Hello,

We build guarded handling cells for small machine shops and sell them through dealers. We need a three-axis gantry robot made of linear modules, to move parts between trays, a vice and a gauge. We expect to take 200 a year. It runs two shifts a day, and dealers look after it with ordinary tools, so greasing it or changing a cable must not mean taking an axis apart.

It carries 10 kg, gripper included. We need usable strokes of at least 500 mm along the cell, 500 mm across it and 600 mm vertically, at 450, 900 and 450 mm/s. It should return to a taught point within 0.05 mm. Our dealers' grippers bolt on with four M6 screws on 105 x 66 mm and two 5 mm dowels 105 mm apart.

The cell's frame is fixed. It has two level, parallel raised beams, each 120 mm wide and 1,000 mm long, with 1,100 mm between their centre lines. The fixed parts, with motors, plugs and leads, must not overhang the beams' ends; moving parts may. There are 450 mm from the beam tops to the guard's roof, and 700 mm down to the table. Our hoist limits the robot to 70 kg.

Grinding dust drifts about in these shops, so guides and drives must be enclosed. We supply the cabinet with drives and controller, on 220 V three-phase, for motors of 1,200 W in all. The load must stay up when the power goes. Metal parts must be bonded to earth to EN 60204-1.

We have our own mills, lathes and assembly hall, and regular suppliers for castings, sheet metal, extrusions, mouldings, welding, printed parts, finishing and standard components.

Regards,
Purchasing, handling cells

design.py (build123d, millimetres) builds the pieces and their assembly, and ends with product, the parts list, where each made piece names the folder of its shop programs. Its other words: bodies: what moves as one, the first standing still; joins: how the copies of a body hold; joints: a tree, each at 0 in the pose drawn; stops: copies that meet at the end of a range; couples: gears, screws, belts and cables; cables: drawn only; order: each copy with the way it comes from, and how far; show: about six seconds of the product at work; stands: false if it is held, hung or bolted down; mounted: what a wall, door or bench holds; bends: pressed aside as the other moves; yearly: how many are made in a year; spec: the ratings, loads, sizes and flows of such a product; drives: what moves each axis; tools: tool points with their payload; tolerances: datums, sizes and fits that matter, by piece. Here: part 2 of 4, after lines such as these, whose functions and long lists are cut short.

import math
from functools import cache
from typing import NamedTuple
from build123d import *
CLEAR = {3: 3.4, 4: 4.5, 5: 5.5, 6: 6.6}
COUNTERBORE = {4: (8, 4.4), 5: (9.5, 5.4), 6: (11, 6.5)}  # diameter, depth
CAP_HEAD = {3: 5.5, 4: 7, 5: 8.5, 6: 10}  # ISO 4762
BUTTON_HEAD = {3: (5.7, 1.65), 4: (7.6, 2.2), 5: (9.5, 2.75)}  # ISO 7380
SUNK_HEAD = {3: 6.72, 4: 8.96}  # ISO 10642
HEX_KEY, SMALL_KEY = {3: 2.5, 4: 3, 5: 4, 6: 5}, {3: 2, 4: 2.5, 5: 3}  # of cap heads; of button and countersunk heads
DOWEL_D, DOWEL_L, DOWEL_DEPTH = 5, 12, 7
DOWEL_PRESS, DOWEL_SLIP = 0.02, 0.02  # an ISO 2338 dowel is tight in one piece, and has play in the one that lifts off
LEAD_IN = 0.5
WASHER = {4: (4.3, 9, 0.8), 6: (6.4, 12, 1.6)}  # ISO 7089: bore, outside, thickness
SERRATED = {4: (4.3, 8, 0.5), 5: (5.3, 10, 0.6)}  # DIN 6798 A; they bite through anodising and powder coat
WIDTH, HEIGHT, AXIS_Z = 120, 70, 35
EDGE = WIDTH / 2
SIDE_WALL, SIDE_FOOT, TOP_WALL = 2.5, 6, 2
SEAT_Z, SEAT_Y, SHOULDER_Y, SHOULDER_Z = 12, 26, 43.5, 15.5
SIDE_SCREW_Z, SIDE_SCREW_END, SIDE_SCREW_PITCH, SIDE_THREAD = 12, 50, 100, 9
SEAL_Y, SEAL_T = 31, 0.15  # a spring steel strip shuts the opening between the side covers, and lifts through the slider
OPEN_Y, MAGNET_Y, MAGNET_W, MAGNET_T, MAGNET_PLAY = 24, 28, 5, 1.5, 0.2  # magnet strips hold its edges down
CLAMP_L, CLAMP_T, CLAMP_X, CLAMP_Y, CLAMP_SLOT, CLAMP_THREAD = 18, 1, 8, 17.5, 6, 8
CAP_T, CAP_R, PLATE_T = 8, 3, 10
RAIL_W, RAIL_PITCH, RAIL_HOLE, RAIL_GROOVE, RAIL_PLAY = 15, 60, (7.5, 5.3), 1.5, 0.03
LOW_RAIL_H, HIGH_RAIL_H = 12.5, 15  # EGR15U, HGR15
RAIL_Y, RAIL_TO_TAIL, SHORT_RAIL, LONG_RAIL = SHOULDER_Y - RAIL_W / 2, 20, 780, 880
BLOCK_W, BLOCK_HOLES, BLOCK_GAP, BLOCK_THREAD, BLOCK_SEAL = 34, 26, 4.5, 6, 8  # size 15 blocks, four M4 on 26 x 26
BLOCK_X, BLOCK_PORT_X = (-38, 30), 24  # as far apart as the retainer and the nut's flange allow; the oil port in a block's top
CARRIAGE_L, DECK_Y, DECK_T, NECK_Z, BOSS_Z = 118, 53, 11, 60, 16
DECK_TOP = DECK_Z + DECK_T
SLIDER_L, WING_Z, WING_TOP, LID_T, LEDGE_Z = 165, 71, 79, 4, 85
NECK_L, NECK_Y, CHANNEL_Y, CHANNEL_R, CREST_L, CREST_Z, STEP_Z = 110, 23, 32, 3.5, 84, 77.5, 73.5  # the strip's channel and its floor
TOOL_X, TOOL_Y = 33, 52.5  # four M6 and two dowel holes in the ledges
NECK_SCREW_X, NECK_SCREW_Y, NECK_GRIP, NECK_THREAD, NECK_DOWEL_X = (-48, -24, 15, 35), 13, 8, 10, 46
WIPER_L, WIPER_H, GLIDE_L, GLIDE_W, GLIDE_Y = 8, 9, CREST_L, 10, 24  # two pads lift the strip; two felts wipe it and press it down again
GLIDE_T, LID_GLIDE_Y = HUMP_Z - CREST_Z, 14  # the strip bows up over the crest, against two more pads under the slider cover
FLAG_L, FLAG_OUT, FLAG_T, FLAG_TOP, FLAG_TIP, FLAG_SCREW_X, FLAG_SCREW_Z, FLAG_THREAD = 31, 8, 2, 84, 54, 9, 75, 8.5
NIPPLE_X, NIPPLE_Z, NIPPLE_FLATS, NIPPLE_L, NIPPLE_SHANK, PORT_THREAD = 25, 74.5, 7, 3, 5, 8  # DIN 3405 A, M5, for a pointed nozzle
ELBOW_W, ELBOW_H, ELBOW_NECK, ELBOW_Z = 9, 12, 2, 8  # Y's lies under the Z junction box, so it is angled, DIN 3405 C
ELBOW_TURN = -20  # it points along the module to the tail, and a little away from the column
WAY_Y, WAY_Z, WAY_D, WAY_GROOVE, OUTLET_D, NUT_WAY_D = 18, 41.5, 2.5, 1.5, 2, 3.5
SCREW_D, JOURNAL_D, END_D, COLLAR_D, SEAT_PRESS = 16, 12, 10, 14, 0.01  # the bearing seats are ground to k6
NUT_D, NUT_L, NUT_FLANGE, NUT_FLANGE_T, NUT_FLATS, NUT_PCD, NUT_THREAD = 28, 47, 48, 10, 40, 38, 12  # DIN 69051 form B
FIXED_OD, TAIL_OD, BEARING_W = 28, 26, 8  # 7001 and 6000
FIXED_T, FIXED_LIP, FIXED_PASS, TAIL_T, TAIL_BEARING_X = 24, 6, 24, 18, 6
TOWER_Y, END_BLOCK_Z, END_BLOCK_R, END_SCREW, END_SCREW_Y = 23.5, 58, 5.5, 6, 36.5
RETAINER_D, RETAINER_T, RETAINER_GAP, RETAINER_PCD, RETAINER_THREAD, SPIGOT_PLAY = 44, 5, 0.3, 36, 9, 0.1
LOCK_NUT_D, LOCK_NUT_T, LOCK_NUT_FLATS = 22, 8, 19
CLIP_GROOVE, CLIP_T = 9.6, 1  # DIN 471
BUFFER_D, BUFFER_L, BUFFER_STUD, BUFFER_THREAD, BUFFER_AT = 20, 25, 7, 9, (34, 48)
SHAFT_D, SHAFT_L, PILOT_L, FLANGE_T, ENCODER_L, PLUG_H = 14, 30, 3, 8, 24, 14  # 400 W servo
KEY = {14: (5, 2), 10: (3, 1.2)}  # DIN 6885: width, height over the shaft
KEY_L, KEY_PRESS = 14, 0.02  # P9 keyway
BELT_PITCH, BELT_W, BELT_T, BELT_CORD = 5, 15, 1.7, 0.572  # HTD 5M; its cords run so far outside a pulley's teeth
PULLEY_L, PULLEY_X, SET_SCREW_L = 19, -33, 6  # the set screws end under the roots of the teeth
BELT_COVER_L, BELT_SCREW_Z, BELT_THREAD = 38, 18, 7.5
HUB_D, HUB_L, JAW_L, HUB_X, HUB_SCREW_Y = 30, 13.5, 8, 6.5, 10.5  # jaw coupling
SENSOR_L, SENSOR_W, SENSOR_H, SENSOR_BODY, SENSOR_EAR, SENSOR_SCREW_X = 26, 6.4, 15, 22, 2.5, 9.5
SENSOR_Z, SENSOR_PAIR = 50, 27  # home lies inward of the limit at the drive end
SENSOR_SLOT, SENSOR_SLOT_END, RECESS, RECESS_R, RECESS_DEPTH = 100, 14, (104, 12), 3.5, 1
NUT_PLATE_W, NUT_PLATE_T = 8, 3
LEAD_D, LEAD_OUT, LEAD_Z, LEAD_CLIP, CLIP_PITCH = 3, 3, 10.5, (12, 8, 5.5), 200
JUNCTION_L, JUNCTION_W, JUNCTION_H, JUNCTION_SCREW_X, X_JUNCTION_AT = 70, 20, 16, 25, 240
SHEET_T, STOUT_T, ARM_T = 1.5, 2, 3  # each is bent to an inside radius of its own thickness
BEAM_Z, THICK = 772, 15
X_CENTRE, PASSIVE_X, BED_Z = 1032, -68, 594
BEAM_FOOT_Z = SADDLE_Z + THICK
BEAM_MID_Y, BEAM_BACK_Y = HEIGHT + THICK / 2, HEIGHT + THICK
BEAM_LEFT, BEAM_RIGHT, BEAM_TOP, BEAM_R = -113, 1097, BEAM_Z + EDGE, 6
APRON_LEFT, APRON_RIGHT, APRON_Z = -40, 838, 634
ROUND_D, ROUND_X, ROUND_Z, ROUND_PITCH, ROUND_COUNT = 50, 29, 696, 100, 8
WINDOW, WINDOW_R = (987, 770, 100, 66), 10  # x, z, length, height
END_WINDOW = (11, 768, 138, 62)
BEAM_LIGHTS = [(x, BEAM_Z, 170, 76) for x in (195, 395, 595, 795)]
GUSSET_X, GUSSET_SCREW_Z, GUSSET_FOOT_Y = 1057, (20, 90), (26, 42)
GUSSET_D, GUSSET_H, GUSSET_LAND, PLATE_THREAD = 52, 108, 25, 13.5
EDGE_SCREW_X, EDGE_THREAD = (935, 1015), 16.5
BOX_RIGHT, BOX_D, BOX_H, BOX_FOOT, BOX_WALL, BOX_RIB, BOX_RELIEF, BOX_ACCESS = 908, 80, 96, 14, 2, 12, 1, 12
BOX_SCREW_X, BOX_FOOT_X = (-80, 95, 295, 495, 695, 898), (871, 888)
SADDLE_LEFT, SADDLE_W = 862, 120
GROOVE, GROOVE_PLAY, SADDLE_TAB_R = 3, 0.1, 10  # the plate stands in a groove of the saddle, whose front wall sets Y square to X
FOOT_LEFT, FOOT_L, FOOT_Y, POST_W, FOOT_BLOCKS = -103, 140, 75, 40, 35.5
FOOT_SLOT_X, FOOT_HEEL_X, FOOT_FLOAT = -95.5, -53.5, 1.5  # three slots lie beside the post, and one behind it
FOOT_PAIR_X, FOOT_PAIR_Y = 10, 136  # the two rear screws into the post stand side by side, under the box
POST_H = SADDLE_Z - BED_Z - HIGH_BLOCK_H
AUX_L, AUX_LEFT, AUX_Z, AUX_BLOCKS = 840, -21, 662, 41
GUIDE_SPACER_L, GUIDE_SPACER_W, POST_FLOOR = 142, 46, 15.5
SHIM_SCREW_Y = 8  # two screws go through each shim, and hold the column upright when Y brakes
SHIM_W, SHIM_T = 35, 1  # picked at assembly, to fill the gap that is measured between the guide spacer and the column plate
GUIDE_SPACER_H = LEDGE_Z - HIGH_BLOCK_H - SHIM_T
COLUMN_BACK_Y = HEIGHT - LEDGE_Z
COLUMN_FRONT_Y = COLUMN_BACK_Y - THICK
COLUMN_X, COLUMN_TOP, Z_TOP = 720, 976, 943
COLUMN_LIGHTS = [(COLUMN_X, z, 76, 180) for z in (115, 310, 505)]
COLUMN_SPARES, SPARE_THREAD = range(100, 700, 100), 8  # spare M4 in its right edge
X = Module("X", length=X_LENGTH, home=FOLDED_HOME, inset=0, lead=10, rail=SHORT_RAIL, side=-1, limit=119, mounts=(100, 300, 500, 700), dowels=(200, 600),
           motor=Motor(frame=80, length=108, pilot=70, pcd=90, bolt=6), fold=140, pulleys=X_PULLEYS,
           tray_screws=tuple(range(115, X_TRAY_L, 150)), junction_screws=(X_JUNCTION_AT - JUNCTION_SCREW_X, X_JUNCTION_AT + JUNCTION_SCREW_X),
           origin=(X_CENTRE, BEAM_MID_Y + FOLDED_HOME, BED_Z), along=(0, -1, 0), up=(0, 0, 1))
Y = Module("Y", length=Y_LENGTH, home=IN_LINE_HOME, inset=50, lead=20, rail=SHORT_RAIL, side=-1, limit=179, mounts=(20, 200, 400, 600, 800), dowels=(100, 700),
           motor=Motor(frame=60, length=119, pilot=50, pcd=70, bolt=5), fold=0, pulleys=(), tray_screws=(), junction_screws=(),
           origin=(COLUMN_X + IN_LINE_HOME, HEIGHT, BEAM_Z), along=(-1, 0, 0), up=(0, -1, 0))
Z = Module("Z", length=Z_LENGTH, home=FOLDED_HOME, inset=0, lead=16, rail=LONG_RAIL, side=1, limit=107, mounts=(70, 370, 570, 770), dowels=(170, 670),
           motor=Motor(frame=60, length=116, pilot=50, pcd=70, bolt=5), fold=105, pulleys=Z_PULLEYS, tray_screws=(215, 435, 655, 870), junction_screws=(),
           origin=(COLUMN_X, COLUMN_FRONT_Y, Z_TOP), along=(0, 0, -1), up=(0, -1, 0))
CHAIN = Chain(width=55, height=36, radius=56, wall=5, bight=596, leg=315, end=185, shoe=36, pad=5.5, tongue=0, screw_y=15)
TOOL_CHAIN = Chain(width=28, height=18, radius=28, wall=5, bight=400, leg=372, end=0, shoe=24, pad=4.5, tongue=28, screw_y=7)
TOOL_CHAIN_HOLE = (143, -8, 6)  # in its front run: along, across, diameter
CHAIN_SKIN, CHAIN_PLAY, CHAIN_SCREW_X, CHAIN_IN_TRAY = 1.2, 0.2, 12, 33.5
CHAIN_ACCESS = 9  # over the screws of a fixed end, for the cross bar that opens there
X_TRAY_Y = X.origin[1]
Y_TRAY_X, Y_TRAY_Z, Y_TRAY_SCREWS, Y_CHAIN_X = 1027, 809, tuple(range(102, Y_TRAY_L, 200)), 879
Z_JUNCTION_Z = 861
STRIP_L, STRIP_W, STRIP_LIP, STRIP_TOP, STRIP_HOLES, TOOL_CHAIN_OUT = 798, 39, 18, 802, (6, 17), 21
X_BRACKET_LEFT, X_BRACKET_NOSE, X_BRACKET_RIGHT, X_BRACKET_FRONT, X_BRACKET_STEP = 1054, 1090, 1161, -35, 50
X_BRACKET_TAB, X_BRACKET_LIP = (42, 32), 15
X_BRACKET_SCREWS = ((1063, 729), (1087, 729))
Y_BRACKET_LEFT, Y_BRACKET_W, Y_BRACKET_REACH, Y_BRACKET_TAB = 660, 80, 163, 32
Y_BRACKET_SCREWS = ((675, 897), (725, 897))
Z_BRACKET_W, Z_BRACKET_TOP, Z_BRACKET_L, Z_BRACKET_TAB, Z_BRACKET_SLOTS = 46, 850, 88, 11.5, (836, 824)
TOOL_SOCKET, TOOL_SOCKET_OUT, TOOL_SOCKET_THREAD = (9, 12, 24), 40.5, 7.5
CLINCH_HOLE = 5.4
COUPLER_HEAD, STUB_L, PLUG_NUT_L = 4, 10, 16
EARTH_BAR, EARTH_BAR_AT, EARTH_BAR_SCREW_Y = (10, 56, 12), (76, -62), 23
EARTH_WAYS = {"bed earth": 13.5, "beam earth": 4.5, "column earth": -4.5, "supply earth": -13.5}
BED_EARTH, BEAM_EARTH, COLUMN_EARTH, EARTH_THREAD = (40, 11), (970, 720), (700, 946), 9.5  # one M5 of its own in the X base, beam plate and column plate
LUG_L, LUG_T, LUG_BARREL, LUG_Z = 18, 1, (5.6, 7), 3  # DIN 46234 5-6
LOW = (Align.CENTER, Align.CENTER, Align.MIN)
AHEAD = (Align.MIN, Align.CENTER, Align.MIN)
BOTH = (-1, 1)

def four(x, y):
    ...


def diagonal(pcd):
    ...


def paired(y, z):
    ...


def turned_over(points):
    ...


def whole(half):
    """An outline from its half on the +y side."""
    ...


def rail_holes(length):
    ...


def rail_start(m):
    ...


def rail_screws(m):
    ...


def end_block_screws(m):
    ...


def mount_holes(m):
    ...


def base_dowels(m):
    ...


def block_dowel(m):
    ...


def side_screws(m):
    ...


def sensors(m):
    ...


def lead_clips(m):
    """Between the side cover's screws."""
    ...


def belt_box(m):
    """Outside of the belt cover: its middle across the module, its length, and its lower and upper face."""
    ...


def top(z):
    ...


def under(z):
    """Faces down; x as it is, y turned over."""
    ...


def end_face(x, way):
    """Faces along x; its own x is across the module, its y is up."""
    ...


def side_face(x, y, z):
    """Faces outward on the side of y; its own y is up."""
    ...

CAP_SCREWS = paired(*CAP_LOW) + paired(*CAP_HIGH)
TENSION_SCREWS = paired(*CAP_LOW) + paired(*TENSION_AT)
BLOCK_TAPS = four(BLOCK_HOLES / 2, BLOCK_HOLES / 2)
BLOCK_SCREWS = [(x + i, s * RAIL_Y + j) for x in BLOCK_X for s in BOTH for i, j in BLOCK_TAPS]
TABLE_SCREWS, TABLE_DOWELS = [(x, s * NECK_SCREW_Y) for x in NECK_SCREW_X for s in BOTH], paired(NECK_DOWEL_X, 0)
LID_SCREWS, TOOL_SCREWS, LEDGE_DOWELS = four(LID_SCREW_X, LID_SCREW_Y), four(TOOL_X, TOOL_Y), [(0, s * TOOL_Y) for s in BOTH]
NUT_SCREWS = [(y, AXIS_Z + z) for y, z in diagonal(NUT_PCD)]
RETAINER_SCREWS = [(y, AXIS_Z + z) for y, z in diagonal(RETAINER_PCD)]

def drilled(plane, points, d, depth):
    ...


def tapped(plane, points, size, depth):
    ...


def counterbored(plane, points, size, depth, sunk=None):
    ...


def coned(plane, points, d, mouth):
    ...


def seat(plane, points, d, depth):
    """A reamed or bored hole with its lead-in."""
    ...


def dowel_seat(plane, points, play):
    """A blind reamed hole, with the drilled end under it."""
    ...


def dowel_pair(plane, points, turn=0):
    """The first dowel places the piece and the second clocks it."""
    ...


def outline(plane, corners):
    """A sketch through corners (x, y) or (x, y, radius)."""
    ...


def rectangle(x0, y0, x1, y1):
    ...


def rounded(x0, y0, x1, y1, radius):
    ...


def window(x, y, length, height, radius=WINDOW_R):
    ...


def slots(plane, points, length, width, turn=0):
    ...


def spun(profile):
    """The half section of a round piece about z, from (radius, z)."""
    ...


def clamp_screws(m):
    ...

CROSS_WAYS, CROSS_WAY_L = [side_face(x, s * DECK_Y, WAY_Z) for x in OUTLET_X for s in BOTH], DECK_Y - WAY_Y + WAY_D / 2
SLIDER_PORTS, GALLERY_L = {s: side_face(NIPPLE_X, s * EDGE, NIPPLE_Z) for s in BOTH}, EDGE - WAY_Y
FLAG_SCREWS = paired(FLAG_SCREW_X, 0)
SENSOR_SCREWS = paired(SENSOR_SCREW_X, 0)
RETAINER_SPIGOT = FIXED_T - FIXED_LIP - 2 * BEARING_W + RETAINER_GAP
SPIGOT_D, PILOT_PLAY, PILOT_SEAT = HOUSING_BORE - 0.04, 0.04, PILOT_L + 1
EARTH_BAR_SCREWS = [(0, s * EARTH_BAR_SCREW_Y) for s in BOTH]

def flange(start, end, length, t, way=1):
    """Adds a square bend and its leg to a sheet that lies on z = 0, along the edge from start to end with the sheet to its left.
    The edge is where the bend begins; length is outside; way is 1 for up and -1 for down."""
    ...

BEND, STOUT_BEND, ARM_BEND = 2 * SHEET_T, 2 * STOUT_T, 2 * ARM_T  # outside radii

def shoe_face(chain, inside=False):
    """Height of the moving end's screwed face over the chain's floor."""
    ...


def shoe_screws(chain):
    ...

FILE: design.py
X_CHAIN_AT = (X_CENTRE + EDGE + CHAIN_IN_TRAY, X_TRAY_Y, BED_Z + SHEET_T)
Y_CHAIN_AT = (Y_CHAIN_X, BEAM_BACK_Y + CHAIN_IN_TRAY, Y_TRAY_Z + SHEET_T)
Z_CHAIN_AT = (COLUMN_X - EDGE - TOOL_CHAIN_OUT, COLUMN_FRONT_Y - SHEET_T, STRIP_TOP)

# The X and Y brackets have their arm on z = 0, and x and y as in the gantry.
X_BRACKET_Z = X_CHAIN_AT[2] + shoe_face(CHAIN)
X_BRACKET_TAB_END = X_BRACKET_LEFT + X_BRACKET_TAB[0]
X_BRACKET_OUTLINE = [(X_BRACKET_LEFT, HEIGHT - ARM_BEND), (X_BRACKET_LEFT, 25), (X_BRACKET_NOSE, X_BRACKET_FRONT),
                     (X_BRACKET_RIGHT - ARM_BEND, X_BRACKET_FRONT), (X_BRACKET_RIGHT - ARM_BEND, X_BRACKET_STEP), (X_BRACKET_TAB_END, X_BRACKET_STEP, 3),
                     (X_BRACKET_TAB_END, HEIGHT - ARM_BEND)]
X_SHOE_SCREWS = [(X_CHAIN_AT[0] + y, X_CHAIN_AT[1] - CHAIN.end - x) for x, y in shoe_screws(CHAIN)]


def make_x_chain_bracket():
    with BuildPart() as piece:
        extrude(outline(Plane.XY, X_BRACKET_OUTLINE), ARM_T)
        flange(X_BRACKET_OUTLINE[-1], X_BRACKET_OUTLINE[0], X_BRACKET_TAB[1], ARM_T, -1)
        flange(X_BRACKET_OUTLINE[3], X_BRACKET_OUTLINE[4], X_BRACKET_LIP, ARM_T, -1)
        drilled(top(ARM_T), X_SHOE_SCREWS, CLEAR[4], ARM_T)
        drilled(Plane.XZ.offset(ARM_T - HEIGHT), [(x, z - X_BRACKET_Z) for x, z in X_BRACKET_SCREWS], CLEAR[4], ARM_T)
    return piece.part


Y_BRACKET_Z = Y_CHAIN_AT[2] + shoe_face(CHAIN, inside=True) - ARM_T
Y_BRACKET_OUTLINE = [(Y_BRACKET_LEFT, COLUMN_BACK_Y + ARM_BEND), (Y_BRACKET_LEFT + Y_BRACKET_W, COLUMN_BACK_Y + ARM_BEND),
                     (Y_BRACKET_LEFT + Y_BRACKET_W, COLUMN_BACK_Y + Y_BRACKET_REACH, 3), (Y_BRACKET_LEFT, COLUMN_BACK_Y + Y_BRACKET_REACH, 3)]
Y_SHOE_SCREWS = [(Y_CHAIN_AT[0] - CHAIN.end - x, Y_CHAIN_AT[1] + y) for x, y in shoe_screws(CHAIN)]


def make_y_chain_bracket():
    with BuildPart() as piece:
        extrude(outline(Plane.XY, Y_BRACKET_OUTLINE), ARM_T)
        flange(*Y_BRACKET_OUTLINE[:2], Y_BRACKET_TAB, ARM_T, -1)
        drilled(top(ARM_T), Y_SHOE_SCREWS, CLEAR[4], ARM_T)
        drilled(Plane.XZ.offset(-COLUMN_BACK_Y), [(x, z - Y_BRACKET_Z) for x, z in Y_BRACKET_SCREWS], CLEAR[4], ARM_T)
    return piece.part


# The Z bracket runs down along x from its top, with its back on z = 0; its tab, at y = 0, is screwed to the slider.
Z_BRACKET_BACK = SHEET_T + shoe_face(TOOL_CHAIN)  # over the Z module's underside; the screw heads on it stay behind the tool's face
Z_BRACKET_OUTLINE = [(0, -Z_BRACKET_W, 2), (Z_BRACKET_L, -Z_BRACKET_W, 2), (Z_BRACKET_L, -10), (Z_BRACKET_L / 2, -STOUT_BEND), (0, -STOUT_BEND)]
Z_BRACKET_SLOT_ENDS = (-TOOL_SOCKET_OUT, TOOL_CHAIN.screw_y - TOOL_CHAIN_OUT)
Z_SHOE_SLOTS = [(Z_BRACKET_TOP - z, sum(Z_BRACKET_SLOT_ENDS) / 2) for z in Z_BRACKET_SLOTS]
Z_SHOE_SLOT = (Z_BRACKET_SLOT_ENDS[1] - Z_BRACKET_SLOT_ENDS[0] + CLEAR[4], CLEAR[4])
Z_BRACKET_SCREWS = [(Z_BRACKET_TOP - Z_TOP + Z.home + x, FLAG_SCREW_Z - Z_BRACKET_BACK) for x, _ in FLAG_SCREWS]


def make_z_chain_bracket():
    with BuildPart() as piece:
        extrude(outline(Plane.XY, Z_BRACKET_OUTLINE), STOUT_T)
        flange(*Z_BRACKET_OUTLINE[3:], Z_BRACKET_TAB, STOUT_T, -1)
        extrude(slots(Plane.XY, Z_SHOE_SLOTS, *Z_SHOE_SLOT, 90), STOUT_T, mode=Mode.SUBTRACT)
        drilled(Plane.XZ.offset(STOUT_T), Z_BRACKET_SCREWS, CLEAR[3], STOUT_T)
    return piece.part


# ---- Beam and column. Upright plates have x as in the gantry, y for its z, and their front at z = THICK.
BEAM_EDGE_Z = BEAM_FOOT_Z - GROOVE
BEAM_OUTLINE = [(BEAM_LEFT, BEAM_FOOT_Z, 3), (APRON_LEFT, BEAM_FOOT_Z, BEAM_R), (APRON_LEFT, APRON_Z, BEAM_R), (APRON_RIGHT, APRON_Z, BEAM_R),
                (APRON_RIGHT, BEAM_EDGE_Z, BEAM_R), (BEAM_RIGHT, BEAM_EDGE_Z, 3), (BEAM_RIGHT, BEAM_TOP, BEAM_R), (BEAM_LEFT, BEAM_TOP, BEAM_R)]
ROUNDS = [(ROUND_X + k * ROUND_PITCH, ROUND_Z) for k in range(ROUND_COUNT)]
GUSSET_SCREWS, BOX_SCREWS = ([(x, BEAM_FOOT_Z + z) for x in xs for z in GUSSET_SCREW_Z] for xs in ([GUSSET_X], BOX_SCREW_X))
Y_MOUNT_SCREWS, Y_DOWELS = ([(Y.origin[0] - x, BEAM_Z - y) for x, y in holes] for holes in (mount_holes(Y), base_dowels(Y)))
AUX_SCREWS = [(AUX_LEFT + x, AUX_Z) for x in rail_holes(AUX_L)]
Y_TRAY_TAPS = [(Y_TRAY_X - x, Y_TRAY_Z + SIDE_SCREW_Z) for x in Y_TRAY_SCREWS]
BEAM_EDGE_TAPS = (Plane.XZ.offset(-BEAM_EDGE_Z), [(x, THICK / 2) for x in EDGE_SCREW_X])
BEAM_FOOT_TAP = (Plane.XZ.offset(-BEAM_FOOT_Z), [(FOOT_SLOT_X, THICK / 2)])


def make_beam_plate():
    """Both faces are milled flat; two dowels in the front place the Y module."""
    with BuildPart() as piece:
        extrude(outline(Plane.XY, BEAM_OUTLINE), THICK)
        for opening in (WINDOW, END_WINDOW, *BEAM_LIGHTS):
            extrude(outline(Plane.XY, window(*opening)), THICK, mode=Mode.SUBTRACT)
        drilled(top(THICK), ROUNDS, ROUND_D, THICK)
        counterbored(top(THICK), [*GUSSET_SCREWS, *BOX_SCREWS], 6, THICK)
        counterbored(under(0), turned_over(Y_MOUNT_SCREWS), 6, THICK)
        dowel_seat(top(THICK), Y_DOWELS, -DOWEL_PRESS)
        drilled(top(THICK), [*AUX_SCREWS, *Y_TRAY_TAPS, *X_BRACKET_SCREWS], 4, THICK)
        tapped(*BEAM_EDGE_TAPS, 6, EDGE_THREAD)
        tapped(*BEAM_FOOT_TAP, 6, EDGE_THREAD)
        tapped(under(0), turned_over([BEAM_EARTH]), 5, EARTH_THREAD)
    return piece.part


# The box has x as in the gantry, the face on the beam plate at y = 0, and its feet on z = 0.
FOOT_RIGHT = APRON_LEFT - BEAM_R
BOX_LEGS = (BOX_RIB / 2, BOX_D - BOX_RIB / 2)
BOX_TAPS = [(x, z - BEAM_FOOT_Z) for x, z in BOX_SCREWS]
BOX_FOOT_TAPS = [*[(x, y) for x in (FOOT_SLOT_X, *BOX_FOOT_X) for y in BOX_LEGS], (FOOT_HEEL_X, BOX_LEGS[1])]
BOX_PASSES = [(x, z - BEAM_FOOT_Z) for x, z in Y_MOUNT_SCREWS if z < BEAM_Z]


def box_section(stock=0):
    """Its outline and its two voids; stock is what the extrusion has on the faces that are milled."""
    rib, rear, low, high, slant = BOX_RIB, BOX_D - BOX_RIB, BOX_FOOT + BOX_RIB, BOX_H - BOX_RIB, BOX_WALL * math.sqrt(0.5)
    wall, floor, roof, back = BOX_RELIEF + BOX_WALL, BOX_FOOT + BOX_WALL, BOX_H - BOX_WALL, BOX_D - BOX_WALL
    outside = [(-stock, -stock), (rib, -stock), (rib, BOX_FOOT), (rear, BOX_FOOT), (rear, -stock), (BOX_D, -stock), (BOX_D, BOX_H), (-stock, BOX_H),
               (-stock, high), (BOX_RELIEF, high), (BOX_RELIEF, low), (-stock, low)]
    return outside, [[(wall, low), (rib, low), (rib, floor), (rear, floor), (rear, low - slant), (rib - slant, high), (wall, high)],
                     [(rib, high + slant), (rear + slant, low), (back, low), (back, roof), (rib, roof)]]


def make_beam_box():
    """Its two legs are cut away between the saddle and the foot plate."""
    outside, voids = box_section()
    end, length = Plane.YZ.offset(FOOT_LEFT), BOX_RIGHT - FOOT_LEFT
    with BuildPart() as piece:
        extrude(outline(end, outside), length)
        for void in voids:
            extrude(outline(end, void), length, mode=Mode.SUBTRACT)
        extrude(outline(Plane.XY, rectangle(FOOT_RIGHT, 0, SADDLE_LEFT, BOX_D)), BOX_FOOT - BOX_RELIEF, mode=Mode.SUBTRACT)
        drilled(Plane.XZ, BOX_TAPS, 6, BOX_RIB)
        drilled(Plane.XZ, BOX_PASSES, BOX_ACCESS, BOX_D)
        tapped(under(0), turned_over(BOX_FOOT_TAPS), 6, EDGE_THREAD)
    return piece.part


GUSSET_OUTLINE = [(0, 0), (GUSSET_D, 0), (GUSSET_D, GUSSET_LAND, 5), (GUSSET_LAND, GUSSET_H, 5), (0, GUSSET_H)]
GUSSET_TAPS = [(end_face(0, -1), [(-y, THICK / 2) for y in GUSSET_SCREW_Z]), (Plane.XZ, [(x, THICK / 2) for x in GUSSET_FOOT_Y])]


def make_gusset():
    with BuildPart() as piece:
        extrude(outline(Plane.XY, GUSSET_OUTLINE), THICK)
        for face, points in GUSSET_TAPS:
            tapped(face, points, 6, PLATE_THREAD)
    return piece.part


def box_feet(xs):
    return [(x, BEAM_BACK_Y + y) for x in xs for y in BOX_LEGS]


# The saddle and the foot plate have x and y as in the gantry.
SADDLE_RIGHT, SADDLE_FRONT, SADDLE_BACK, BOX_BACK = BEAM_RIGHT - 3, BEAM_MID_Y - SADDLE_W / 2, BEAM_MID_Y + SADDLE_W / 2, BEAM_BACK_Y + BOX_D + 2
SADDLE_OUTLINE = [(SADDLE_LEFT, SADDLE_FRONT, 2), (SADDLE_RIGHT, SADDLE_FRONT, 2), (SADDLE_RIGHT, SADDLE_BACK, 2), (BOX_RIGHT, SADDLE_BACK, SADDLE_TAB_R),
                  (BOX_RIGHT, BOX_BACK, 2), (SADDLE_LEFT, BOX_BACK, 2)]
GROOVE_WALLS = (HEIGHT, BEAM_BACK_Y + GROOVE_PLAY)
SADDLE_SCREWS = [(X_CENTRE + x, BEAM_MID_Y + y) for x, y in four(TOOL_Y, TOOL_X)]
SADDLE_DOWELS = [(X_CENTRE + y, BEAM_MID_Y) for _, y in LEDGE_DOWELS]
SADDLE_UNDER = [*box_feet(BOX_FOOT_X), *[(GUSSET_X, BEAM_BACK_Y + y) for y in GUSSET_FOOT_Y], *[(x, BEAM_MID_Y) for x in EDGE_SCREW_X]]


def make_saddle():
    with BuildPart() as piece:
        extrude(outline(Plane.XY, SADDLE_OUTLINE), THICK)
        extrude(outline(top(THICK), rectangle(SADDLE_LEFT, GROOVE_WALLS[0], SADDLE_RIGHT, GROOVE_WALLS[1])), -GROOVE, mode=Mode.SUBTRACT)
        counterbored(top(THICK), SADDLE_SCREWS, 6, THICK)
        counterbored(under(0), turned_over(SADDLE_UNDER), 6, THICK)
        dowel_pair(under(0), turned_over(SADDLE_DOWELS))
    return piece.part


FOOT_OUTLINE = rounded(FOOT_LEFT, FOOT_Y - FOOT_L / 2, FOOT_RIGHT, BOX_BACK, 2)
FOOT_SCREWS = [(PASSIVE_X, FOOT_Y - FOOT_BLOCKS), (PASSIVE_X, BEAM_MID_Y), *[(PASSIVE_X + s * FOOT_PAIR_X, FOOT_PAIR_Y) for s in BOTH]]
FOOT_SLOTS = [(FOOT_SLOT_X, BEAM_MID_Y), *box_feet([FOOT_SLOT_X]), (FOOT_HEEL_X, BEAM_BACK_Y + BOX_LEGS[1])]
FOOT_SLOT = (CLEAR[6] + 2 * FOOT_FLOAT, CLEAR[6])
SUNK = COUNTERBORE[6][1]


def make_foot_plate():
    """Its slots take up the span between X and the passive rail."""
    with BuildPart() as piece:
        extrude(outline(Plane.XY, FOOT_OUTLINE), THICK)
        extrude(slots(Plane.XY, FOOT_SLOTS, *FOOT_SLOT), THICK, mode=Mode.SUBTRACT)
        counterbored(top(THICK), FOOT_SCREWS, 6, THICK)
    return piece.part


def post_screws(spread):
    return [(s * spread + x, y) for s in BOTH for x, y in BLOCK_TAPS]


def post(corners, height, spread, plate_taps):
    """Stands on two guide blocks that lie along x."""
    with BuildPart() as piece:
        extrude(outline(Plane.XY, corners), height)
        counterbored(top(height), post_screws(spread), 4, height, height - POST_FLOOR)
        tapped(top(height), plate_taps, 6, PLATE_THREAD)
    return piece.part


POST_OUTLINE = rounded(-FOOT_L / 2, -POST_W / 2, FOOT_L / 2, POST_W / 2, 1)
GUIDE_SPACER_OUTLINE = rounded(-GUIDE_SPACER_L / 2, -GUIDE_SPACER_W / 2, GUIDE_SPACER_L / 2, GUIDE_SPACER_W / 2, 1)
POST_TAPS = [(FOOT_Y - y, x - PASSIVE_X) for x, y in FOOT_SCREWS]
GUIDE_SPACER_TAPS = four(AUX_BLOCKS, SHIM_SCREW_Y)


def make_foot_post():
    return post(POST_OUTLINE, POST_H, FOOT_BLOCKS, POST_TAPS)


def make_guide_spacer():
    return post(GUIDE_SPACER_OUTLINE, GUIDE_SPACER_H, AUX_BLOCKS, GUIDE_SPACER_TAPS)


def make_guide_shim():
    """Bought; it slides in from below, astride its two loose screws."""
    with BuildPart() as piece:
        extrude(outline(Plane.XY, window(0, 0, SHIM_W, SHIM_W, 3)), SHIM_T)
        extrude(slots(Plane.XY, [(0, SHIM_W / 2)], SHIM_W + 2 * SHIM_SCREW_Y + CLEAR[6], CLEAR[6], 90), SHIM_T, mode=Mode.SUBTRACT)
    return piece.part


COLUMN_FOOT = Z_TOP - Z.length
COLUMN_OUTLINE = rounded(COLUMN_X - EDGE, COLUMN_FOOT, COLUMN_X + EDGE, COLUMN_TOP, 3)
COLUMN_SCREWS = [*[(COLUMN_X + x, BEAM_Z + y) for x, y in TOOL_SCREWS], *[(COLUMN_X + x, AUX_Z + y) for x, y in GUIDE_SPACER_TAPS]]
COLUMN_DOWELS = [(COLUMN_X, BEAM_Z + y) for _, y in LEDGE_DOWELS]
Z_MOUNT_SCREWS, Z_DOWELS = ([(COLUMN_X + y, Z_TOP - x) for x, y in holes] for holes in (mount_holes(Z), base_dowels(Z)))
COLUMN_EDGE_TAPS = (end_face(COLUMN_X + EDGE, 1), [(z, THICK / 2) for z in COLUMN_SPARES])
Z_JUNCTION_SCREWS = [(COLUMN_X + s * JUNCTION_SCREW_X, Z_JUNCTION_Z) for s in BOTH]


def make_column_plate():
    with BuildPart() as piece:
        extrude(outline(Plane.XY, COLUMN_OUTLINE), THICK)
        for opening in COLUMN_LIGHTS:
            extrude(outline(Plane.XY, window(*opening)), THICK, mode=Mode.SUBTRACT)
        counterbored(top(THICK), COLUMN_SCREWS, 6, THICK)
        counterbored(under(0), turned_over(Z_MOUNT_SCREWS), 6, THICK)
        dowel_pair(under(0), turned_over(COLUMN_DOWELS), 90)
        seat(top(THICK), Z_DOWELS, DOWEL_D - DOWEL_PRESS, THICK)
        tapped(*COLUMN_EDGE_TAPS, 4, SPARE_THREAD)
        drilled(top(THICK), [*Y_BRACKET_SCREWS, *Z_JUNCTION_SCREWS], 4, THICK)
        tapped(under(0), turned_over([COLUMN_EARTH]), 5, EARTH_THREAD)
    return piece.part


# ---- Bought: guides, along x with the rail's underside on z = 0
def rail_section(height, play=0):
    y, groove = RAIL_W / 2 + play, height - 5
    return whole([(y, 0), (y, groove - 2.5), (y - RAIL_GROOVE, groove - 1), (y - RAIL_GROOVE, groove + 1), (y, groove + 2.5), (y, height - 1 + play),
                  (y - 1, height + play)])


def rail(length, height):
    holes = [(x, 0) for x in rail_holes(length)]
    with BuildPart() as piece:
        extrude(outline(Plane.YZ, rail_section(height)), length)
        drilled(top(height), holes, CLEAR[4], height)
        drilled(top(height), holes, *RAIL_HOLE)
    return piece.part


def guide_block(length, height, rail_height, nipples):
    """One in the open has a nipple at each end; one under a carriage is fed through the sealed port in the top of an end cap."""
    with BuildPart() as piece:
        with Locations((0, 0, BLOCK_GAP)):
            Box(length - 2 * BLOCK_SEAL, BLOCK_W, height - BLOCK_GAP, align=LOW)
            Box(length, BLOCK_W - 1, height - BLOCK_GAP - 0.5, align=LOW)
        if nipples:
            with Locations(*[Plane((way * length / 2, 0, height - 5.5), z_dir=(way, 0, 0)) for way in BOTH]):
                Cylinder(2.5, 3, align=LOW)
            for x, y in four((length - BLOCK_SEAL) / 2, (BLOCK_W - 1) / 2):
                drilled(side_face(x, y, height - 5.5), [(0, 0)], 3, 1)
        else:
            with Locations((BLOCK_PORT_X, 0, rail_height)):
                Cylinder(2.75, height - rail_height, align=LOW)
            drilled(top(height), [(BLOCK_PORT_X, 0)], OUTLET_D, height)
        extrude(outline(Plane.YZ, rail_section(rail_height, RAIL_PLAY)), length, both=True, mode=Mode.SUBTRACT)
        drilled(top(height), BLOCK_TAPS, 4, BLOCK_THREAD)
    return piece.part


# ---- Bought: screws, bearings and drives. Round parts stand along z.
def add_key(d, middle):
    width, over = KEY[d]
    with Locations((0, 0, middle)):
        Box(d / 2 + over, width, KEY_L, align=(Align.MIN, Align.CENTER, Align.CENTER))


def cut_keyed_bore(d, length):
    width, over = KEY[d]
    Cylinder(d / 2, length, align=LOW, mode=Mode.SUBTRACT)
    Box(d / 2 + over + 0.2, width, length, align=AHEAD, mode=Mode.SUBTRACT)


KEY_SEAT = Plane((END_D / 2 + KEY[END_D][1] - KEY[END_D][0], 0, PULLEY_X + PULLEY_L / 2), (0, 0, 1), (1, 0, 0))


def screw_start(m):
    return PULLEY_X if m.fold else HUB_X + HUB_L + JAW_L


def thread_start(m):
    """The shoulder that the pulley or the coupling's hub stops on."""
    return screw_start(m) + (PULLEY_L if m.fold else HUB_L)


def ball_screw(m):
    """z runs as the module's x does."""
    thread, shoulder, tail = thread_start(m), m.inset + FIXED_LIP + 2 * BEARING_W, m.length - TAIL_BEARING_X
    steps = [(END_D, screw_start(m)), (JOURNAL_D, thread), (JOURNAL_D + SEAT_PRESS, m.inset + FIXED_LIP), (SCREW_D, shoulder),
             (COLLAR_D, tail - BEARING_W - 4), (END_D + SEAT_PRESS, tail - BEARING_W), (CLIP_GROOVE, tail), (END_D, tail + CLIP_T + 0.1), (0, m.length - 2)]
    with BuildPart() as piece:
        revolve(spun([(0, steps[0][1]), *[(d / 2, z) for (d, start), (_, end) in zip(steps, steps[1:]) for z in (start, end)], (0, steps[-1][1])]), Axis.Z)
        if m.fold:
            extrude(slots(KEY_SEAT, [(0, 0)], KEY_L, KEY[END_D][0] - KEY_PRESS), END_D, mode=Mode.SUBTRACT)
    return piece.part


def make_key():
    width = KEY[END_D][0]
    with BuildPart() as piece:
        extrude(slots(Plane.XY, [(0, 0)], KEY_L, width), width)
    return piece.part

def make_ball_nut():
    """The flange stands on z = 0 and the body hangs under it. Its oil hole opens in the face that bears on the carriage."""
    oil = Vector(WAY_Y, WAY_Z - AXIS_Z)
    with BuildPart() as piece:
        Cylinder(NUT_FLANGE / 2, NUT_FLANGE_T, align=LOW)
        Box(NUT_FLANGE, NUT_FLATS, NUT_FLANGE_T, align=LOW, mode=Mode.INTERSECT)
        with Locations(under(0)):
            Cylinder(NUT_D / 2 - 0.02, NUT_L, align=LOW)
        drilled(top(NUT_FLANGE_T), [(0, 0)], SCREW_D + 0.06, NUT_L + NUT_FLANGE_T)
        drilled(top(NUT_FLANGE_T), [*diagonal(NUT_PCD), *paired(NUT_PCD / 2, 0)], CLEAR[5], NUT_FLANGE_T)
        drilled(under(0), [(oil.X, -oil.Y)], NUT_WAY_D, NUT_FLANGE_T / 2 + OUTLET_D)
        drilled(Plane(oil + (0, 0, NUT_FLANGE_T / 2), z_dir=oil), [(0, 0)], OUTLET_D, oil.length)
    return piece.part


def make_grease_nipple():
    with BuildPart() as piece:
        with BuildSketch():
            RegularPolygon(NIPPLE_FLATS / 2, 6, major_radius=False)
        extrude(amount=NIPPLE_L)
        with Locations(under(0)):
            Cylinder(5 / 2, NIPPLE_SHANK, align=LOW)
        drilled(top(NIPPLE_L), [(0, 0)], OUTLET_D, NIPPLE_L + NIPPLE_SHANK)
        coned(top(NIPPLE_L), [(0, 0)], OUTLET_D, NIPPLE_FLATS - 1)
    return piece.part


def make_angled_nipple():
    """Its taper thread tightens at any angle, and leaves the body clear of the side cover. The funnel faces along x."""
    mouth = Plane((ELBOW_W / 2 + NIPPLE_L, 0, ELBOW_Z), z_dir=(1, 0, 0))
    with BuildPart() as piece:
        with Locations((0, 0, ELBOW_NECK)):
            Box(ELBOW_W, ELBOW_W, ELBOW_H - ELBOW_NECK, align=LOW)
        with Locations(under(ELBOW_NECK)):
            Cylinder(5 / 2, ELBOW_NECK + NIPPLE_SHANK, align=LOW)
        with Locations(mouth.offset(-NIPPLE_L)):
            Cylinder(NIPPLE_FLATS / 2, NIPPLE_L, align=LOW)
        drilled(under(-NIPPLE_SHANK), [(0, 0)], WAY_D, NIPPLE_SHANK + ELBOW_Z + OUTLET_D)
        drilled(mouth, [(0, 0)], OUTLET_D, mouth.origin.X)
        coned(mouth, [(0, 0)], OUTLET_D, NIPPLE_FLATS - 1)
    return piece.part


def ring(bore, outside, width):
    with BuildPart() as piece:
        Cylinder(outside / 2, width, align=LOW)
        drilled(top(width), [(0, 0)], bore, width)
    return piece.part


def inner_ring(bore):
    return ring(bore, bore + 5.1, BEARING_W)


def outer_ring(bore, outside):
    """With its balls and seals."""
    race, land, rim = bore / 2 + 2.58, outside / 2 - 2.5, outside / 2
    with BuildPart() as piece:
        revolve(spun([(race, 0.3), (land, 0.3), (land, 0), (rim, 0), (rim, BEARING_W), (land, BEARING_W), (land, BEARING_W - 0.3), (race, BEARING_W - 0.3)]), Axis.Z)
    return piece.part


def make_lock_nut():
    with BuildPart() as piece:
        Cylinder(LOCK_NUT_D / 2, LOCK_NUT_T, align=LOW)
        Box(LOCK_NUT_FLATS, LOCK_NUT_FLATS, LOCK_NUT_T, align=LOW, mode=Mode.INTERSECT)
        drilled(top(LOCK_NUT_T), [(0, 0)], JOURNAL_D, LOCK_NUT_T)
    return piece.part


def make_circlip():
    with BuildPart() as piece:
        with BuildSketch():
            Circle(CLIP_GROOVE / 2 + 1.8)
            with Locations(*[(6.3, s * 2.2) for s in BOTH]):
                Circle(1.6)
                Circle(0.75, mode=Mode.SUBTRACT)
            Circle(CLIP_GROOVE / 2, mode=Mode.SUBTRACT)
            Rectangle(10, 1.4, align=(Align.MIN, Align.CENTER), mode=Mode.SUBTRACT)
        extrude(amount=CLIP_T)
    return piece.part


def make_buffer():
    with BuildPart() as piece:
        Cylinder(BUFFER_D / 2, BUFFER_L, align=LOW)
        chamfer(piece.edges().sort_by(Axis.Z)[-1], 1)
        with Locations(under(0)):
            Cylinder(6 / 2, BUFFER_STUD, align=LOW)
    return piece.part


def make_wiper():
    with BuildPart() as piece:
        Box(WIPER_L, SEAL_Y + CHANNEL_Y, WIPER_H, align=LOW)
    return piece.part


def make_glide_pad():
    with BuildPart() as piece:
        Box(GLIDE_L, GLIDE_W, GLIDE_T, align=LOW)
    return piece.part


ROTOR_D = 32


def plugs(motor):
    """Where the power lead and the encoder lead leave a motor, on its +y side."""
    y = motor.frame / 2 + PLUG_H
    return [(-9, y, ENCODER_L + 14 - motor.length), (9, y, ENCODER_L / 2 - motor.length)]


def motor_case(motor):
    """The flange's face is on z = 0 and the shaft points up."""
    notch, stack = 2 * (motor.frame / 2 - diagonal(motor.pcd)[-1][0] + motor.bolt + 0.5), motor.length - ENCODER_L
    with BuildPart() as piece:
        with BuildSketch():
            RectangleRounded(motor.frame, motor.frame, 3)
        extrude(amount=-FLANGE_T)
        for size, length in ((motor.frame, stack), (motor.frame - 2, motor.length)):
            with BuildSketch() as section:
                Rectangle(size, size)
                with Locations(*four(motor.frame / 2, motor.frame / 2)):
                    RectangleRounded(notch, notch, motor.bolt + 0.5, mode=Mode.SUBTRACT)
            extrude(section.sketch, -length)
        chamfer(piece.faces().sort_by(Axis.Z)[0].edges(), 1.5)
        with Locations(under(-motor.length)), Locations(*four(motor.frame / 2 - notch / 2 - 4, motor.frame / 2 - 6)):
            Cylinder(CAP_HEAD[3] / 2, 1.5, align=LOW)  # screws of the encoder's cap
        for x, y in four(motor.frame / 2 - notch / 2 - 3, motor.frame / 2):
            drilled(side_face(x, y, 4 - stack), [(0, 0)], CAP_HEAD[3] - 1, 1)  # plugs over the stator's screws
        Cylinder((motor.pilot - PILOT_PLAY) / 2, PILOT_L, align=LOW)
        with Locations(*plugs(motor)):
            Box(16, PLUG_H + 1, 18, align=(Align.CENTER, Align.MAX, Align.CENTER))
        drilled(top(0), diagonal(motor.pcd), CLEAR[motor.bolt], FLANGE_T)
        drilled(top(PILOT_L), [(0, 0)], SHAFT_D + 0.06, PILOT_L + stack)
        drilled(top(-15), [(0, 0)], ROTOR_D + 1, stack - 30)
    return piece.part


def motor_rotor(motor):
    stack = motor.length - ENCODER_L
    with BuildPart() as piece:
        with Locations((0, 0, 1 - stack)):
            Cylinder(SHAFT_D / 2, stack - 1 + SHAFT_L, align=LOW)
        with Locations((0, 0, 15.1 - stack)):
            Cylinder(ROTOR_D / 2, stack - 30.2, align=LOW)
        add_key(SHAFT_D, SHAFT_L - 1 - KEY_L / 2)
    return piece.part


def pulley(p):
    with BuildPart() as piece:
        with BuildSketch():
            Circle(p.d / 2)
            with PolarLocations(p.d / 2 - 0.6, p.teeth):
                Circle(1.6, mode=Mode.SUBTRACT)
        extrude(amount=PULLEY_L)
        if p.rim:
            with Locations((0, 0, 0), (0, 0, PULLEY_L - 1)):
                Cylinder(p.rim / 2, 1, align=LOW)
        cut_keyed_bore(p.bore, PULLEY_L)
        drilled(side_face(0, p.d / 2, PULLEY_L / 2), [(0, 0)], 4, p.d / 2)
    return piece.part


def belt_loop(m, out):
    """A sketch round both pulleys, so far outside their teeth."""
    screw_r, motor_r = (p.d / 2 + out for p in m.pulleys)
    lean = math.asin((screw_r - motor_r) / m.fold)
    with BuildSketch() as sketch:
        with BuildLine():
            normals = [Vector(-math.sin(lean), s * math.cos(lean)) for s in BOTH]
            lower, upper = [Line(screw_r * normal, Vector(-m.fold, 0) + motor_r * normal) for normal in normals]
            ThreePointArc(lower @ 0, (screw_r, 0), upper @ 0)
            ThreePointArc(upper @ 1, (-m.fold - motor_r, 0), lower @ 1)
        make_face()
    return sketch.sketch


def belt(m):
    # Its back and cords; the teeth are left off
    with BuildPart() as piece:
        extrude(belt_loop(m, BELT_T), BELT_W, dir=(0, 0, 1))
        extrude(belt_loop(m, 0), BELT_W, dir=(0, 0, 1), mode=Mode.SUBTRACT)
    return piece.part


def jaws(angles, half):
    """Sectors of the coupling's middle part."""
    with BuildSketch() as sketch:
        for angle in angles:
            Polygon((0, 0), *[(HUB_D * math.cos(math.radians(angle + a)), HUB_D * math.sin(math.radians(angle + a))) for a in (-half, half)], align=None)
        Circle(HUB_D / 2, mode=Mode.INTERSECT)
        Circle(SHAFT_D / 2 + 2.5, mode=Mode.SUBTRACT)
    return sketch.sketch


HUB_SCREW_SEAT = 4


def coupling_hub(bore, way):
    """A slit clamp hub on z = 0, with its two jaws above (way = 1) or below."""
    across = side_face(HUB_SCREW_Y, HUB_D / 2, HUB_L / 2)
    with BuildPart() as piece:
        Cylinder(HUB_D / 2, HUB_L, align=LOW)
        extrude(top(HUB_L if way > 0 else 0) * jaws((45, 225) if way > 0 else (135, 315), 28), way * (JAW_L - 0.5))
        drilled(top(HUB_L), [(0, 0)], bore, HUB_L)
        if bore == SHAFT_D:
            with Locations(Rot(0, 0, 180)):
                cut_keyed_bore(bore, HUB_L)
        Box(HUB_D / 2, 1, HUB_L, align=AHEAD, mode=Mode.SUBTRACT)
        drilled(across, [(0, 0)], 3, HUB_D)
        drilled(across, [(0, 0)], CLEAR[3], HUB_D / 2)
        drilled(across, [(0, 0)], 6, HUB_D / 2 - HUB_SCREW_SEAT)
    return piece.part


def make_coupling_spider():
    with BuildPart() as piece:
        extrude(jaws((0, 90, 180, 270), 17), JAW_L)
        Cylinder(SHAFT_D / 2 + 2.5, JAW_L, align=LOW)
        drilled(top(JAW_L), [(0, 0)], END_D, JAW_L)
    return piece.part


# ---- Bought: electrics and chains
def make_sensor():
    with BuildPart() as piece:
        with BuildSketch():
            SlotOverall(SENSOR_L, SENSOR_W)
        extrude(amount=SENSOR_EAR)
        with Locations((0, 0, RECESS_DEPTH + 0.5)):
            Box(SENSOR_W, SENSOR_BODY, SENSOR_H, align=LOW)
        with Locations((0, 2, RECESS_DEPTH + FLAG_OUT + FLAG_T / 2)):
            Box(SENSOR_W, SENSOR_BODY, 5, align=(Align.CENTER, Align.MIN, Align.CENTER), mode=Mode.SUBTRACT)
        drilled(top(SENSOR_EAR), SENSOR_SCREWS, CLEAR[3], SENSOR_EAR)
    return piece.part


def make_junction_box():
    with BuildPart() as piece:
        extrude(outline(Plane.XY, rounded(-JUNCTION_L / 2, -JUNCTION_W / 2, JUNCTION_L / 2, JUNCTION_W / 2, 2)), JUNCTION_H)
        counterbored(top(JUNCTION_H), paired(JUNCTION_SCREW_X, 0), 4, JUNCTION_H, 4.5)
    return piece.part


def make_lead_clip():
    length, width, height = LEAD_CLIP
    with BuildPart() as piece:
        Box(length, width, height, align=LOW)
        drilled(end_face(length / 2, 1), [(0, LEAD_OUT)], LEAD_D, length)
        with Locations((0, 0, LEAD_OUT)):
            Box(length, 0.7 * LEAD_D, height, align=LOW, mode=Mode.SUBTRACT)
    return piece.part


def coupler(port):
    """Its head stands on z = 0; the robot's plug goes on above, and the cabinet's below the plate."""
    with BuildPart() as piece:
        with BuildSketch():
            RegularPolygon(port.flats / 2, 6, major_radius=False)
        extrude(amount=COUPLER_HEAD)
        with Locations(under(0)):
            Cylinder(port.thread / 2, PLATE_T, align=LOW)
        for face in (top(COUPLER_HEAD), under(-PLATE_T)):
            with Locations(face):
                Cylinder(port.stub / 2, STUB_L, align=LOW)
            with BuildSketch(face.offset(STUB_L)) as mouth:
                Circle(port.stub / 2 - 1.5)
                with Locations((port.stub / 2 - 1.5, 0)):
                    Circle(1, mode=Mode.SUBTRACT)  # its key
            extrude(mouth.sketch, 2 - STUB_L, mode=Mode.SUBTRACT)
    return piece.part


def cable_plug(port):
    """It is moulded on its lead, which it grips; its nut stands on z = 0."""
    d, length = port.plug
    with BuildPart() as piece:
        revolve(spun([(0, 0), (d / 2, 0), (d / 2, PLUG_NUT_L), (d / 2 - 1, PLUG_NUT_L), (d / 2 - 1, length - 10), (d / 3, length), (0, length)]), Axis.Z)
        drilled(under(0), [(0, 0)], port.stub, STUB_L)
    return piece.part


def make_earth_bar():
    """Each wire has a way and a clamp screw of its own."""
    width, length, height = EARTH_BAR
    with BuildPart() as piece:
        Box(width, length, height, align=LOW)
        with Locations(end_face(-width / 2, -1)), Locations(*[(y, height / 2) for y in EARTH_WAYS.values()]):
            Cylinder(3, 2.5, align=LOW)
        drilled(top(height), [(0, y) for y in EARTH_WAYS.values()], 5, height - 2)
        drilled(top(height), EARTH_BAR_SCREWS, CLEAR[4], height)
    return piece.part


def make_earth_lug():
    (bore, eye, _), (d, length) = SERRATED[5], LUG_BARREL
    with BuildPart() as piece:
        Cylinder(eye / 2, LUG_T, align=LOW)
        Box(LUG_L, d - 1, LUG_T, align=AHEAD)
        with Locations(Plane((LUG_L - length, 0, LUG_Z), z_dir=(1, 0, 0))):
            Cylinder(d / 2, length, align=LOW)
        drilled(top(LUG_T), [(0, 0)], bore, LUG_T)
    return piece.part


TOOL_SOCKET_SCREWS = paired((Z_BRACKET_SLOTS[0] - Z_BRACKET_SLOTS[1]) / 2, 0)


def make_tool_socket():
    """The line enters at its end; the mouth faces away from the column."""
    width, height, length = TOOL_SOCKET
    with BuildPart() as piece:
        Box(length, width, height, align=LOW)
        drilled(side_face(0, -width / 2, height / 2), [(0, 0)], 6.5, 6)
        drilled(top(height), TOOL_SOCKET_SCREWS, 4, TOOL_SOCKET_THREAD)
    return piece.part


# An energy chain is drawn without its links and without the combs that grip the cables at its ends: a fixed run, a bight and a moving end
def fixed_end_screws(chain):
    return [(CHAIN_SCREW_X, s * chain.screw_y) for s in BOTH]


def chain_fixed_run(chain):
    """The large chains are screwed down from above; the tool chain has sockets, for screws from behind."""
    skin = 2 * (CHAIN_SKIN + CHAIN_PLAY)
    level = (Align.MIN, Align.CENTER, Align.CENTER)
    with BuildPart() as piece:
        with Locations((0, 0, chain.height / 2)):
            Box(chain.bight - chain.leg - 4, chain.width, chain.height, align=level)
            Box(chain.bight - 4, chain.width - skin, chain.height - skin, align=level)
            Box(chain.bight, chain.width - 2 * chain.wall, chain.height - 2 * chain.wall, align=level, mode=Mode.SUBTRACT)
        drilled(top(chain.wall), fixed_end_screws(chain), CLEAR[4] if chain is CHAIN else 4, chain.wall)
        if chain is CHAIN:
            drilled(top(chain.height), fixed_end_screws(chain), CHAIN_ACCESS, chain.wall)
    return piece.part


def chain_bight(chain):
    low, high, start = chain.height / 2, chain.height / 2 + 2 * chain.radius, chain.bight - chain.leg
    with BuildPart() as piece:
        with BuildLine(Plane.XZ) as path:
            Line((start, low), (chain.bight, low))
            ThreePointArc((chain.bight, low), (chain.bight + chain.radius, low + chain.radius), (chain.bight, high))
            Line((chain.bight, high), (chain.end, high))
        with BuildSketch(Plane.YZ.offset(start)):
            with Locations((0, low)):
                Rectangle(chain.width, chain.height)
                Rectangle(chain.width - 2 * CHAIN_SKIN, chain.height - 2 * CHAIN_SKIN, mode=Mode.SUBTRACT)
        sweep(path=path.line)
        if chain is TOOL_CHAIN:
            drilled(top(high + chain.height / 2), [TOOL_CHAIN_HOLE[:2]], TOOL_CHAIN_HOLE[2], chain.height)
    return piece.part


def chain_moving_end(chain):
    """Its screwed face is on z = 0, and the chain hangs under it."""
    hang, room = (Align.MIN, Align.CENTER, Align.MAX), chain.width + 2 * CHAIN_PLAY
    with BuildPart() as piece:
        Box(chain.shoe, room + 2 * CHAIN_SKIN, chain.pad + chain.height, align=hang)
        with Locations((0, 0, -chain.pad)):
            Box(chain.shoe, room, chain.height, align=hang, mode=Mode.SUBTRACT)
        if chain.tongue:
            with Locations((-chain.tongue, 0, 0)):
                Box(chain.tongue, chain.width - 2, chain.pad, align=hang)
        drilled(top(0), shoe_screws(chain), 4, chain.pad)
    return piece.part


# ---- Bought: fasteners
def cut_socket(z, across, depth):
    with BuildSketch(top(z)) as hexagon:
        RegularPolygon(across / 2, 6, major_radius=False)
    extrude(hexagon.sketch, -depth, mode=Mode.SUBTRACT)


@cache
def screw(kind, d, length):
    r = d / 2
    if kind == "ISO4762":
        head, crown, key = [(r, 0), (CAP_HEAD[d] / 2, 0), (CAP_HEAD[d] / 2, 0.9 * d), (CAP_HEAD[d] / 2 - 0.1 * d, d)], d, HEX_KEY[d]
    elif kind == "ISO7380":
        rim, crown = BUTTON_HEAD[d]
        head, key = [(r, 0), (rim / 2, 0), (rim / 2, 0.15 * crown), (0.42 * rim, 0.55 * crown), (0.25 * rim, crown)], SMALL_KEY[d]
    elif kind == "ISO10642":
        head, crown, key = [(r, r - SUNK_HEAD[d] / 2), (SUNK_HEAD[d] / 2, 0)], 0, SMALL_KEY[d]
    else:
        head, crown, key = [(r, 0)], 0, r
    with BuildPart() as piece:
        revolve(spun([(0, -length), (0.8 * r, -length), (r, 0.2 * r - length), *head, (0, crown)]), Axis.Z)
        cut_socket(crown, key, 0.45 * d)
    return piece.part


def make_dowel():
    with BuildPart() as piece:
        Cylinder(DOWEL_D / 2, DOWEL_L, align=LOW)
        chamfer(piece.edges().filter_by(GeomType.CIRCLE), LEAD_IN)
    return piece.part


def make_clinch_nut():
    with BuildPart() as piece:
        revolve(spun([(2, -0.9), (CLINCH_HOLE / 2, -0.9), (CLINCH_HOLE / 2, 0), (3.95, 0), (3.95, 2), (2, 2)]), Axis.Z)
    return piece.part


# ---- Where each copy stands
def frame(m):
    return Plane(m.origin, m.along, m.up).location


def on(plane, points, sunk=0):
    return [plane.location * Pos(x, y, -sunk) for x, y in points]


def on_axis(x, way=1, y=0):
    return end_face(x, way).location * Pos(way * y, AXIS_Z)


def belt_cover_screws(m):
    middle, length, _ = belt_box(m)
    return [side_face(-PLATE_T / 2, middle + way * length / 2, AXIS_Z + s * BELT_SCREW_Z).location for way in BOTH for s in BOTH]


def motor_place(m):
    return (on_axis(0, -1, -m.fold) if m.fold else on_axis(-PLATE_T)) * Rot(0, 0, 180)  # its plugs face the underside


def module_places(m):
    """Piece name: the places of its copies in the module."""
    n, home, here, tail = m.name, Pos(m.home, 0, 0), Location(), Pos(m.length, 0, 0) * Rot(0, 0, 180)
    slider = lambda places: [home * p for p in places]
    sensor_faces = [side_face(x, m.side * (EDGE - RECESS_DEPTH), SENSOR_Z) for x in sensors(m)]
    flag_face = side_face(m.home, m.side * EDGE, FLAG_SCREW_Z)
    bearings = [on_axis(m.inset + FIXED_LIP + k * BEARING_W) for k in range(2)]
    tail_bearing = [on_axis(m.length - TAIL_BEARING_X - BEARING_W)]
    retainer_x = m.inset + FIXED_LIP + 2 * BEARING_W
    at = {
        **{f"{n} {piece}": [here] for piece in ("base", "side cover", "sensor cover", "sealing strip")},
        f"{n} magnet strip": [Pos(0, s * MAGNET_Y, HEIGHT - MAGNET_T) for s in (m.side, -m.side)],
        "Long rail" if m is Z else "Rail": [Pos(rail_start(m), s * RAIL_Y, SEAT_Z) for s in BOTH],
        "Rail screw": on(top(SEAT_Z + LOW_RAIL_H), rail_screws(m), RAIL_HOLE[1]),
        "Guide block": slider([Pos(x, s * RAIL_Y, SEAT_Z) * Rot(0, 0, 180 * (x > 0)) for x in BLOCK_X for s in BOTH]),  # their oil ports lie inward
        "Carriage": [home],
        "Guide block screw": slider(on(top(DECK_TOP), BLOCK_SCREWS)),
        f"{n} ball screw": [on_axis(0)],
        f"{n} ball nut": [on_axis(m.home + CARRIAGE_L / 2)],
        "Ball nut screw": slider(on(end_face(CARRIAGE_L / 2 + NUT_FLANGE_T, 1), NUT_SCREWS)),
        "Angled nipple" if m is Y else "Grease nipple": slider([SLIDER_PORTS[m.side].location * Rot(0, 0, ELBOW_TURN if m is Y else 0)]),
        "Grease plug": slider([face.location for face in (*CROSS_WAYS, SLIDER_PORTS[-m.side])]),
        "Block dowel": on(top(SEAT_Z), block_dowel(m), DOWEL_L / 2),
        "Bearing block": [Pos(m.inset, 0, 0)],
        "Fixed bearing inner ring": bearings,
        "Fixed bearing outer ring": bearings,
        "Retainer": [on_axis(retainer_x)],
        "Retainer screw": on(end_face(retainer_x + RETAINER_SPIGOT + RETAINER_T, 1), RETAINER_SCREWS),
        "Bearing spacer": [on_axis(m.inset + FIXED_LIP, -1)],
        "Lock nut": [on_axis(m.inset, -1)],
        "Tail block": [tail],
        "Tail bearing inner ring": tail_bearing,
        "Tail bearing outer ring": tail_bearing,
        "Circlip": [on_axis(m.length - TAIL_BEARING_X)],
        "Buffer": slider([p for way in BOTH for p in on(end_face(way * CARRIAGE_L / 2, way), paired(*BUFFER_AT))]),
        "End block screw": on(top(END_BLOCK_Z), end_block_screws(m)),
        "Carriage dowel": slider(on(top(NECK_Z), TABLE_DOWELS, DOWEL_L / 2)),
        "Slider table": [home],
        "Table screw": slider(on(top(NECK_Z + NECK_GRIP), TABLE_SCREWS)),
        "Slider cover": [Pos(m.home, 0, WING_TOP)],
        "Glide pad": slider([p for z, y in ((CREST_Z, GLIDE_Y), (WING_TOP - GLIDE_T, LID_GLIDE_Y)) for p in on(top(z), [(0, s * y) for s in BOTH])]),
        "Wiper": slider(on(top(WING_TOP - WIPER_H), paired((SLIDER_L - WIPER_L) / 2, 0))),
        "Slider cover screw": slider(on(top(WING_TOP + LID_T), LID_SCREWS)),
        "Ledge dowel": slider(on(top(LEDGE_Z), LEDGE_DOWELS, DOWEL_L / 2)) if m is not Z else [],
        "Side cover screw": [side_face(x, s * EDGE, SIDE_SCREW_Z).location for s in BOTH for x in side_screws(m)],
        "Cover clamp": [place * Pos(0, 0, HEIGHT + SEAL_T) for place in (here, tail)],
        "Clamp screw": on(top(HEIGHT + SEAL_T + CLAMP_T), clamp_screws(m)),
        "Sensor": [face.location for face in sensor_faces],
        "Nut plate": [face.offset(RECESS_DEPTH - SIDE_WALL - NUT_PLATE_T).location for face in sensor_faces],
        "Sensor screw": [p for face in sensor_faces for p in on(face, SENSOR_SCREWS, -SENSOR_EAR)],
        "Lead clip": [side_face(x, m.side * EDGE, LEAD_Z).location for x in lead_clips(m)],
        "Flag spacer": [flag_face.location],
        "Sensor flag": [flag_face.offset(FLAG_OUT).location],
        "Flag screw": on(flag_face, FLAG_SCREWS, -FLAG_OUT - FLAG_T),
        "Tail cap": [end_face(m.length, 1).location],
        "Tail cap screw": on(end_face(m.length + CAP_T, 1), CAP_SCREWS, COUNTERBORE[4][1]),
        f"{n} motor": [motor_place(m)],
        f"{n} rotor": [motor_place(m)],
        "X motor screw" if m is X else "Motor screw": [motor_place(m) * p for p in on(under(-FLANGE_T), diagonal(m.motor.pcd))],
    }
    if m.fold:
        shafts = [(on_axis(PULLEY_X), END_D), (on_axis(PULLEY_X, 1, -m.fold), SHAFT_D)]
        at |= {
            f"{n} belt plate": [end_face(0, -1).location],
            "Tension washer": on(end_face(-PLATE_T, -1), TENSION_SCREWS),
            "Tension screw": on(end_face(-PLATE_T, -1), TENSION_SCREWS, -WASHER[4][2]),
            "Key": [on_axis(0) * KEY_SEAT.location],
            **{p.name: [place] for p, (place, _) in zip(m.pulleys, shafts)},
            "Pulley set screw": [place * side_face(0, d / 2 + SET_SCREW_L, PULLEY_L / 2).location for place, d in shafts],
            f"{n} belt": [on_axis(PULLEY_X + (PULLEY_L - BELT_W) / 2)],
            f"{n} belt cover": [on_axis(-BELT_COVER_L, 1, belt_box(m)[0])],
            "Belt cover screw": belt_cover_screws(m),
        }
    else:
        hubs = [on_axis(HUB_X), on_axis(screw_start(m))]
        at |= {
            "Coupling housing": [here],
            "Motor hub": hubs[:1],
            "Screw hub": hubs[1:],
            "Coupling spider": [on_axis(HUB_X + HUB_L)],
            "Hub screw": [hub * side_face(HUB_SCREW_Y, HUB_SCREW_SEAT, HUB_L / 2).location for hub in hubs],
            "Motor plate": [end_face(0, -1).location],
            "Motor plate screw": on(end_face(-PLATE_T, -1), CAP_SCREWS, COUNTERBORE[4][1]),
        }
    return {name: [frame(m) * p for p in places] for name, places in at.items()}


def front(y):
    """Faces the viewer; its own x and y are the gantry's x and z."""
    return Plane.XZ.offset(-y)
